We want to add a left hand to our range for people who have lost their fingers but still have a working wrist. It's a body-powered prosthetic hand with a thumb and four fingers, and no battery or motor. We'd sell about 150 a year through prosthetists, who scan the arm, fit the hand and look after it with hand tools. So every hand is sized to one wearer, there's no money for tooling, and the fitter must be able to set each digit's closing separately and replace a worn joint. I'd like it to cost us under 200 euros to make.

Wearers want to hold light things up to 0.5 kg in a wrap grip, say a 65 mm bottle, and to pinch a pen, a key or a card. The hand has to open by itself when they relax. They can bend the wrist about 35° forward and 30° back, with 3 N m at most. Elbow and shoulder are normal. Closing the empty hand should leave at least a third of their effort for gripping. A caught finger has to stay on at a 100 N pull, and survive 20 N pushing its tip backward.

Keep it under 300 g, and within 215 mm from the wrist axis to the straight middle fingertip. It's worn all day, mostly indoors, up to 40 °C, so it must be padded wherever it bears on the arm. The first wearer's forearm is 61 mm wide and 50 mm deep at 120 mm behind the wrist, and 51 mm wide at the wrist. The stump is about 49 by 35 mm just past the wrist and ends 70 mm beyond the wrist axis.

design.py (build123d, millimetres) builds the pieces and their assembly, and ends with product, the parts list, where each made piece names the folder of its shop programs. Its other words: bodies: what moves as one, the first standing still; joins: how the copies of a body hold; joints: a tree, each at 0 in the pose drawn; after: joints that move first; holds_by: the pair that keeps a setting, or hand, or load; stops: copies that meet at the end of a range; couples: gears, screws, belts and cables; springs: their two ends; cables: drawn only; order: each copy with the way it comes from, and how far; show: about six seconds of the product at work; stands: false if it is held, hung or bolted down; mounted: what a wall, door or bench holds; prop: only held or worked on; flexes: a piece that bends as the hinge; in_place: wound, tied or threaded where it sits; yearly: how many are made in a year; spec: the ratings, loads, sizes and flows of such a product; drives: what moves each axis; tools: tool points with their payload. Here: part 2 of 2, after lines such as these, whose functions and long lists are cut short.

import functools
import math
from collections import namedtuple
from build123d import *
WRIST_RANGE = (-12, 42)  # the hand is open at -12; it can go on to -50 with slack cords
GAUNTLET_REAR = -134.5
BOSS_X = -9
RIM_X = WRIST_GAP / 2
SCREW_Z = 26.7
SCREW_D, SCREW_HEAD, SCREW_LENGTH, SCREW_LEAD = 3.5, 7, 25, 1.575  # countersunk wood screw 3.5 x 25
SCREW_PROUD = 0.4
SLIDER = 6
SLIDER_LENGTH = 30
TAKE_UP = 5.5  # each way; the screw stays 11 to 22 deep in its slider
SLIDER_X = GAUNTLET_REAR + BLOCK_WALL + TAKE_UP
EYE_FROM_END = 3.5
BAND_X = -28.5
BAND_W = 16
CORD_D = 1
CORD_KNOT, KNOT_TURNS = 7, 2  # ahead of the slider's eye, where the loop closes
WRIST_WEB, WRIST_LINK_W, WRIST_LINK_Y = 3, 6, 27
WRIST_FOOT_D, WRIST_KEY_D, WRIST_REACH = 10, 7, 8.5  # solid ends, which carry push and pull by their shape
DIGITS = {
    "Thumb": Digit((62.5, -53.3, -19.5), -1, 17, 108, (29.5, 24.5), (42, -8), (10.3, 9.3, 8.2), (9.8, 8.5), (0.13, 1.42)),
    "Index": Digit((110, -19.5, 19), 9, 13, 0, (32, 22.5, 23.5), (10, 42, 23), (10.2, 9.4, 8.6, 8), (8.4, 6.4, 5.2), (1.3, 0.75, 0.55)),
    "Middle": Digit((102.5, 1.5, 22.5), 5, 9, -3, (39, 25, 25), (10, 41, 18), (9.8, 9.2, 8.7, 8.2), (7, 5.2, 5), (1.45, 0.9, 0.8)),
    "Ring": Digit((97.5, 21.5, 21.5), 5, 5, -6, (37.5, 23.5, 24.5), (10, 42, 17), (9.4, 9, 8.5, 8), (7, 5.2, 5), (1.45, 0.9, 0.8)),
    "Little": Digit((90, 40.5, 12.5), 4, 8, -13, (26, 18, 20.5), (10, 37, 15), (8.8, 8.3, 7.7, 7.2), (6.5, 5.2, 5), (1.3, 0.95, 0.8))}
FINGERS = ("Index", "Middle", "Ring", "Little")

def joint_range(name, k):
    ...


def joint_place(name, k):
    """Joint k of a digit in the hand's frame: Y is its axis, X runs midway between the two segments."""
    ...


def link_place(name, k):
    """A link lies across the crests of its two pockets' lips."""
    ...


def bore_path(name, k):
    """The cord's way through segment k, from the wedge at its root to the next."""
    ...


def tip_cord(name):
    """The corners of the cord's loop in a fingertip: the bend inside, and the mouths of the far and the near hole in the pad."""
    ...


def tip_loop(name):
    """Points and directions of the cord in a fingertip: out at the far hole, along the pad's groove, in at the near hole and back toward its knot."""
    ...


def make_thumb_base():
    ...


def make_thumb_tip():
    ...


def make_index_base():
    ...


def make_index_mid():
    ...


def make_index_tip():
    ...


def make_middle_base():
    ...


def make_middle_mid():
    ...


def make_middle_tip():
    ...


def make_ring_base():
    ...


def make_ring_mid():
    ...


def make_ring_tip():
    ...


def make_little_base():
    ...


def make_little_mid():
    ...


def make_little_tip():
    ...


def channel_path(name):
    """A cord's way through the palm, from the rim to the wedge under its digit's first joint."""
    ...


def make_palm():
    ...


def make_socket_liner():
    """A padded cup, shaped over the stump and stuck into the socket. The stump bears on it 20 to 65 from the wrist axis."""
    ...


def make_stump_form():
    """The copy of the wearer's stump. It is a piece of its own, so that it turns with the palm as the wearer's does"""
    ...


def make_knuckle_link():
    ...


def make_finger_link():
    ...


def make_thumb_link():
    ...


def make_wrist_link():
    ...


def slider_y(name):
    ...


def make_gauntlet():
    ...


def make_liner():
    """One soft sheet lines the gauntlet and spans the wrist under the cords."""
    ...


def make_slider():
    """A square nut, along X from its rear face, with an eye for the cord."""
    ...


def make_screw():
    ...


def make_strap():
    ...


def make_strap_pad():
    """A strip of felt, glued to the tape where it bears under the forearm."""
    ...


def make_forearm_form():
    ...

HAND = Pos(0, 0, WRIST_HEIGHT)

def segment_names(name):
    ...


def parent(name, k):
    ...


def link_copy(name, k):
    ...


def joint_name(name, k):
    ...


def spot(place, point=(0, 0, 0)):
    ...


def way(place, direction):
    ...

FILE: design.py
def cord(name):
    """From the knot at the slider's eye over the band, and through palm and segments to the loop in the fingertip."""
    here, bodies, path = Location(), [n.lower() for n in segment_names(name)], channel_path(name)
    eye = Pos(SLIDER_X + SLIDER_LENGTH - EYE_FROM_END, slider_y(name), SCREW_Z)
    loop, turns = SLIDER / 2 + CORD_D / 2 + 0.1, range(4 * KNOT_TURNS, 0, -1)
    knot = [(Vector(CORD_KNOT - CORD_D + n * CORD_D / 4, 0, -CORD_D).rotate(Axis.X, 90 * n), Vector(-0.2, -1, 0).rotate(Axis.X, 90 * n)) for n in turns]
    route = [(f"{name} slider".lower(), eye, p, d) for p, d in (
        *knot, ((loop - 0.6, 0, -loop), (-1, 0, 0)), ((0, 0, 0), (0, 0, 1)), ((loop - 0.6, 0, loop), (1, 0, 0)), ((CORD_KNOT, 0, 0), (1, 0, -0.1)))]
    span = eye.position + (CORD_KNOT, 0, 0) - path[0]
    route += [("gauntlet", here, path[0] + span * ((BAND_X + BAND_W / 2 - RIM_X) / span.X), -span)]
    route += [("palm", here, p, path[min(k + 1, len(path) - 1)] - path[max(k - 1, 0)]) for k, p in enumerate(path)]
    for k, body in enumerate(bodies[:-1]):
        route += [(body, joint_place(name, k), bore_path(name, k) @ t, bore_path(name, k) % t) for t in (0, 0.5, 1)]
    route += [(bodies[-1], joint_place(name, len(bodies) - 1), p, d) for p, d in tip_loop(name)]
    return {"d": CORD_D, "finish": "white plastic", "through": [[body, spot(place, p), way(place, d)] for body, place, p, d in route]}


JOINTS = [(name, k) for name, d in DIGITS.items() for k in range(len(d.lengths))]

if __name__ == "__main__":
    knuckle_link, finger_link, thumb_link, wrist_link = make_knuckle_link(), make_finger_link(), make_thumb_link(), make_wrist_link()
    slider, screw = make_slider(), make_screw()
    assembly = Compound(children=[
        HAND * make_gauntlet(),  # Gauntlet-1
        HAND * make_liner(),  # Liner-1
        HAND * make_strap(),  # Strap-1
        HAND * make_strap_pad(),  # Strap pad-1
        HAND * make_forearm_form(),  # Forearm form-1
        *[HAND * Pos(SLIDER_X, slider_y(name), SCREW_Z) * slider for name in DIGITS],  # Slider
        *[HAND * Pos(GAUNTLET_REAR - SCREW_PROUD, slider_y(name), SCREW_Z) * Rot(0, -90, 0) * screw for name in DIGITS],  # Screw
        *[HAND * Pos(0, side * (WRIST_LINK_Y + WRIST_LINK_W / 2), 0) * Rot(90, 0, 0) * wrist_link for side in (-1, 1)],  # Wrist link
        HAND * make_palm(),  # Palm-1
        HAND * make_socket_liner(),  # Socket liner-1
        HAND * make_stump_form(),  # Stump form-1
        *[HAND * link_place(name, 0) * knuckle_link for name in FINGERS],  # Knuckle link
        HAND * link_place("Thumb", 1) * knuckle_link,  # Knuckle link-5
        *[HAND * link_place(name, k) * finger_link for name in FINGERS for k in (1, 2)],  # Finger link
        HAND * link_place("Thumb", 0) * thumb_link,  # Thumb link-1
        HAND * joint_place("Thumb", 0) * make_thumb_base(),  # Thumb base-1
        HAND * joint_place("Thumb", 1) * make_thumb_tip(),  # Thumb tip-1
        HAND * joint_place("Index", 0) * make_index_base(),  # Index base-1
        HAND * joint_place("Index", 1) * make_index_mid(),  # Index mid-1
        HAND * joint_place("Index", 2) * make_index_tip(),  # Index tip-1
        HAND * joint_place("Middle", 0) * make_middle_base(),  # Middle base-1
        HAND * joint_place("Middle", 1) * make_middle_mid(),  # Middle mid-1
        HAND * joint_place("Middle", 2) * make_middle_tip(),  # Middle tip-1
        HAND * joint_place("Ring", 0) * make_ring_base(),  # Ring base-1
        HAND * joint_place("Ring", 1) * make_ring_mid(),  # Ring mid-1
        HAND * joint_place("Ring", 2) * make_ring_tip(),  # Ring tip-1
        HAND * joint_place("Little", 0) * make_little_base(),  # Little base-1
        HAND * joint_place("Little", 1) * make_little_mid(),  # Little mid-1
        HAND * joint_place("Little", 2) * make_little_tip(),  # Little tip-1
    ])

SKIN, WHITE = "#dfa083 plastic", "white plastic"
SCREW_TURN = round(360 * TAKE_UP / SCREW_LEAD, 1)

# There are no electrics: the wearer's wrist is the only drive. Each cord crosses the wrist about 23 above its axis, so the wrist's
# travel draws 19 to 21 of it, which brings three fingertips within 11 of the palm. 12 N a cord or 1.4 N m close the empty hand.
# The payload is for a wrap grip: 3 N m press a 65 mm bottle between thumb, fingers and palm with 30 N in all, and at a friction
# of 0.35 that bears 10 N along it. The pinch, thumb tip on the index's flank, presses with 1 to 4 N and is for a pen, key or card.
product = {
    "name": "Body-powered prosthetic hand, left, with elastic hinges",
    "yearly": 150,
    "pieces": {
        "Gauntlet": {"folder": "gauntlet", "material": "PLA", "finish": SKIN},
        # Liner and links are polyurethane sheet, of 70 and 95 Shore A; the shop lists it as rubber
        "Liner": {"folder": "liner", "material": "rubber", "finish": WHITE},
        "Wrist link": {"folder": "wrist_link", "material": "rubber", "finish": SKIN},
        "Socket liner": {"folder": "socket_liner", "material": "felt", "finish": "#8a5040 fabric"},
        "Strap": {"bought": "hook-and-loop tape 50 mm", "material": "fabric", "finish": "white fabric", "grams": 9},
        "Strap pad": {"folder": "strap_pad", "material": "felt", "finish": "#8a5040 fabric"},
        "Forearm form": {"bought": "forearm fitting dummy", "material": "PLA", "finish": SKIN, "grams": 70, "prop": True},
        "Stump form": {"bought": "stump fitting dummy", "material": "PLA", "finish": SKIN, "grams": 15, "prop": True},
        "Slider": {"folder": "slider", "material": "PLA", "finish": WHITE},
        "Screw": {"bought": f"WOOD {SCREW_D}x{SCREW_LENGTH}", "material": "cold-heading steel C10C", "finish": "brass"},
        "Palm": {"folder": "palm", "material": "PLA", "finish": SKIN},
        **{f"{kind} link": {"folder": f"{kind.lower()}_link", "material": "rubber", "finish": SKIN} for kind in ("Knuckle", "Finger", "Thumb")},
        **{piece: {"folder": piece.lower().replace(" ", "_"), "material": "PLA", "finish": SKIN} for name in DIGITS for piece in segment_names(name)},
    },
    "bodies": {
        "gauntlet": ["Gauntlet-1", "Liner-1", "Strap-1", "Strap pad-1", "Forearm form-1", "Wrist link-1", "Wrist link-2"],
        "palm": ["Palm-1", "Socket liner-1", "Stump form-1", *(link_copy(name, 0) for name in DIGITS)],
        **{segment_names(name)[k].lower(): [f"{segment_names(name)[k]}-1", *([link_copy(name, k + 1)] if (name, k + 1) in JOINTS else [])] for name, k in JOINTS},
        **{f"{name} {piece}".lower(): [f"{piece}-{n}"] for n, name in enumerate(DIGITS, 1) for piece in ("Slider", "Screw")},
    },
    "joins": [
        ["Liner-1", "Gauntlet-1", "glue"],
        ["Socket liner-1", "Palm-1", "glue"],
        ["Strap-1", "Gauntlet-1", "tie"],  # it loops through both slots; one end is sewn to itself and the other hooks on
        ["Strap pad-1", "Strap-1", "glue"],
        # Polyurethane contact glue only keeps the wrist links from sliding inward; a worn one is prised out from inside
        ["Wrist link-1", "Gauntlet-1", "glue"],
        ["Wrist link-1", "Palm-1", "glue"],
        ["Wrist link-2", "Gauntlet-1", "glue"],
        # A worn digit link is cut through, and its tabs and their glue are drilled out from the joint's faces
        *([link_copy(name, k), f"{piece}-1", "glue"] for name, k in JOINTS for piece in (parent(name, k), segment_names(name)[k])),
    ],
    "joints": [
        {"name": "wrist", "type": "hinge", "on": "gauntlet", "moves": "palm", "at": spot(Location()), "axis": [0, 1, 0], "range": WRIST_RANGE, "flexes": "Wrist link-1", "holds_by": "hand"},
        *({"name": joint_name(name, k), "type": "hinge", "on": parent(name, k).lower(), "moves": segment_names(name)[k].lower(), "at": spot(joint_place(name, k)),
           "axis": way(joint_place(name, k), (0, 1, 0)), "range": joint_range(name, k), "flexes": link_copy(name, k)} for name, k in JOINTS),
        # Each cord pulls its slider forward until the screw's head sits in its countersink, so turning the screw moves the slider,
        *({"name": f"{name} slider".lower(), "type": "slide", "on": "gauntlet", "moves": f"{name} slider".lower(), "at": spot(Pos(SLIDER_X, slider_y(name), SCREW_Z)), "axis": [1, 0, 0],
           "range": [-TAKE_UP, TAKE_UP], "after": {f"{name} screw".lower(): SCREW_TURN}} for name in DIGITS),
        *({"name": f"{name} screw".lower(), "type": "screw", "on": f"{name} slider".lower(), "moves": f"{name} screw".lower(), "at": spot(Pos(GAUNTLET_REAR, slider_y(name), SCREW_Z)), "axis": [-1, 0, 0],
           "pitch": SCREW_LEAD, "range": [-SCREW_TURN, SCREW_TURN], "after": {f"{name} slider".lower(): -TAKE_UP}} for name in DIGITS),
    ],
    "stops": [
        {"joint": "wrist", "at": WRIST_RANGE[1], "between": ["Thumb tip-1", "Index tip-1"]},
        *({"joint": f"{name} slider".lower(), "at": at, "between": [f"{piece}-{n}", "Gauntlet-1"]} for n, name in enumerate(DIGITS, 1) for at, piece in ((-TAKE_UP, "Slider"), (TAKE_UP, "Screw"))),
    ],
    # One cord moves all joints of a digit. The ratios are those of the empty hand: each link bends by lever x pull / rate, and each finger
    # takes up its cord but for 1 mm of stretch. All cords are set just taut with the hand open. The thumb meets the index near 32 degrees,
    "couples": [{"follows": joint_name(name, k), "drive": "wrist", "ratio": DIGITS[name].ratios[k], "cable": True} for name, k in JOINTS],
    "springs": [{"copy": "Wrist link-2", "from": ["gauntlet", spot(Pos(BOSS_X, WRIST_LINK_Y + WRIST_LINK_W / 2, 0))], "to": ["palm", spot(Pos(WRIST_REACH, WRIST_LINK_Y + WRIST_LINK_W / 2, 0))]}],
    "cables": [cord(name) for name in DIGITS],
    "order": [
        {"put": ["Gauntlet-1"]},
        {"put": ["Liner-1"], "from": [0, 0, -1], "travel": 45},
        {"put": [f"Slider-{n}" for n in range(1, 6)], "path": [[22, 0, 0], [0, 0, 20]]},
        {"put": [f"Screw-{n}" for n in range(1, 6)], "from": [-1, 0, 0], "travel": 30},
        {"group": "hand", "steps": [
            {"put": ["Palm-1"]},
            {"put": ["Socket liner-1"], "from": [-1, 0, 0], "travel": 75},
            # A link slides down its sloping slot. Once that glue has set, 3 N bend its free tab down, the next segment slides on and is taped home.
            *({"put": [copy], "from": way(link_place(name, k), (1, 0, 0)), "travel": 25} for name, k in sorted(JOINTS, key=lambda joint: joint[1]) for copy in (link_copy(name, k), f"{segment_names(name)[k]}-1"))]},
        {"put": ["@hand"], "from": [1, 0, 0], "travel": 30},
        # Each wrist link is pressed outward into boss and palm at once, from inside the wrist
        *({"put": [f"Wrist link-{n}"], "path": [[0, -side * 15, 0], [-20, 0, 0], [0, 0, -45]]} for n, side in ((1, -1), (2, 1))),
        {"put": ["Stump form-1"], "path": [[-75, 0, 0], [0, 0, -50]]},
        {"put": ["Forearm form-1"], "from": [-1, 0, 0], "travel": 160},
        {"group": "padded strap", "steps": [
            {"put": ["Strap-1"]},
            {"put": ["Strap pad-1"], "from": [0, 0, 1], "travel": 40}]},
        {"put": ["@padded strap"], "in_place": "threaded"},  # the pad is glued to the tape first, and needn't pass a slot
    ],
    "show": [
        {"move": {"wrist": WRIST_RANGE[0]}, "seconds": 1},
        {"move": {"wrist": WRIST_RANGE[1]}, "seconds": 1.6},
        {"move": {"wrist": WRIST_RANGE[0]}, "seconds": 1.3},
        {"move": {"wrist": WRIST_RANGE[1]}, "seconds": 1.3},
        {"move": {"wrist": 0}, "seconds": 1},
    ],
    "drives": [],  # no motor: the wearer bends the wrist
    "tools": [{"on": "Palm-1", "at": spot(Pos(95, 5, -10)), "payload_kg": 0.5}],
    "stands": False,
    "mounted": ["Gauntlet-1"],  # strapped to the wearer's forearm
    "spec": {
        "grams": 252,
        "size": [305, None, None],
        "loads": [  # 60 N in each cord, though a digit that stops first can load its own with most of the 130 N, which is to be tested at 141; 130 N of all five across the wrist, from its 3 N m; the payload on one finger
            *({"on": f"Slider-{n}", "newtons": 60, "way": [1, 0, 0]} for n in range(1, 6)),
            {"on": "Palm-1", "newtons": 130, "way": [-1, 0, 0], "at": spot(Pos(RIM_X, 0, 0))},
            {"on": "Middle base-1", "newtons": 5, "way": [0, 0, -1]},
            # a finger that is pushed back until it gives, and one that is caught and pulled
            {"on": "Middle tip-1", "newtons": 20, "way": way(joint_place("Middle", 2), (0, 0, 1)), "at": spot(joint_place("Middle", 2), tip_cord("Middle")[1])},
            {"on": "Middle base-1", "newtons": 100, "way": way(joint_place("Middle", 0), (1, 0, 0))}],
    },
}
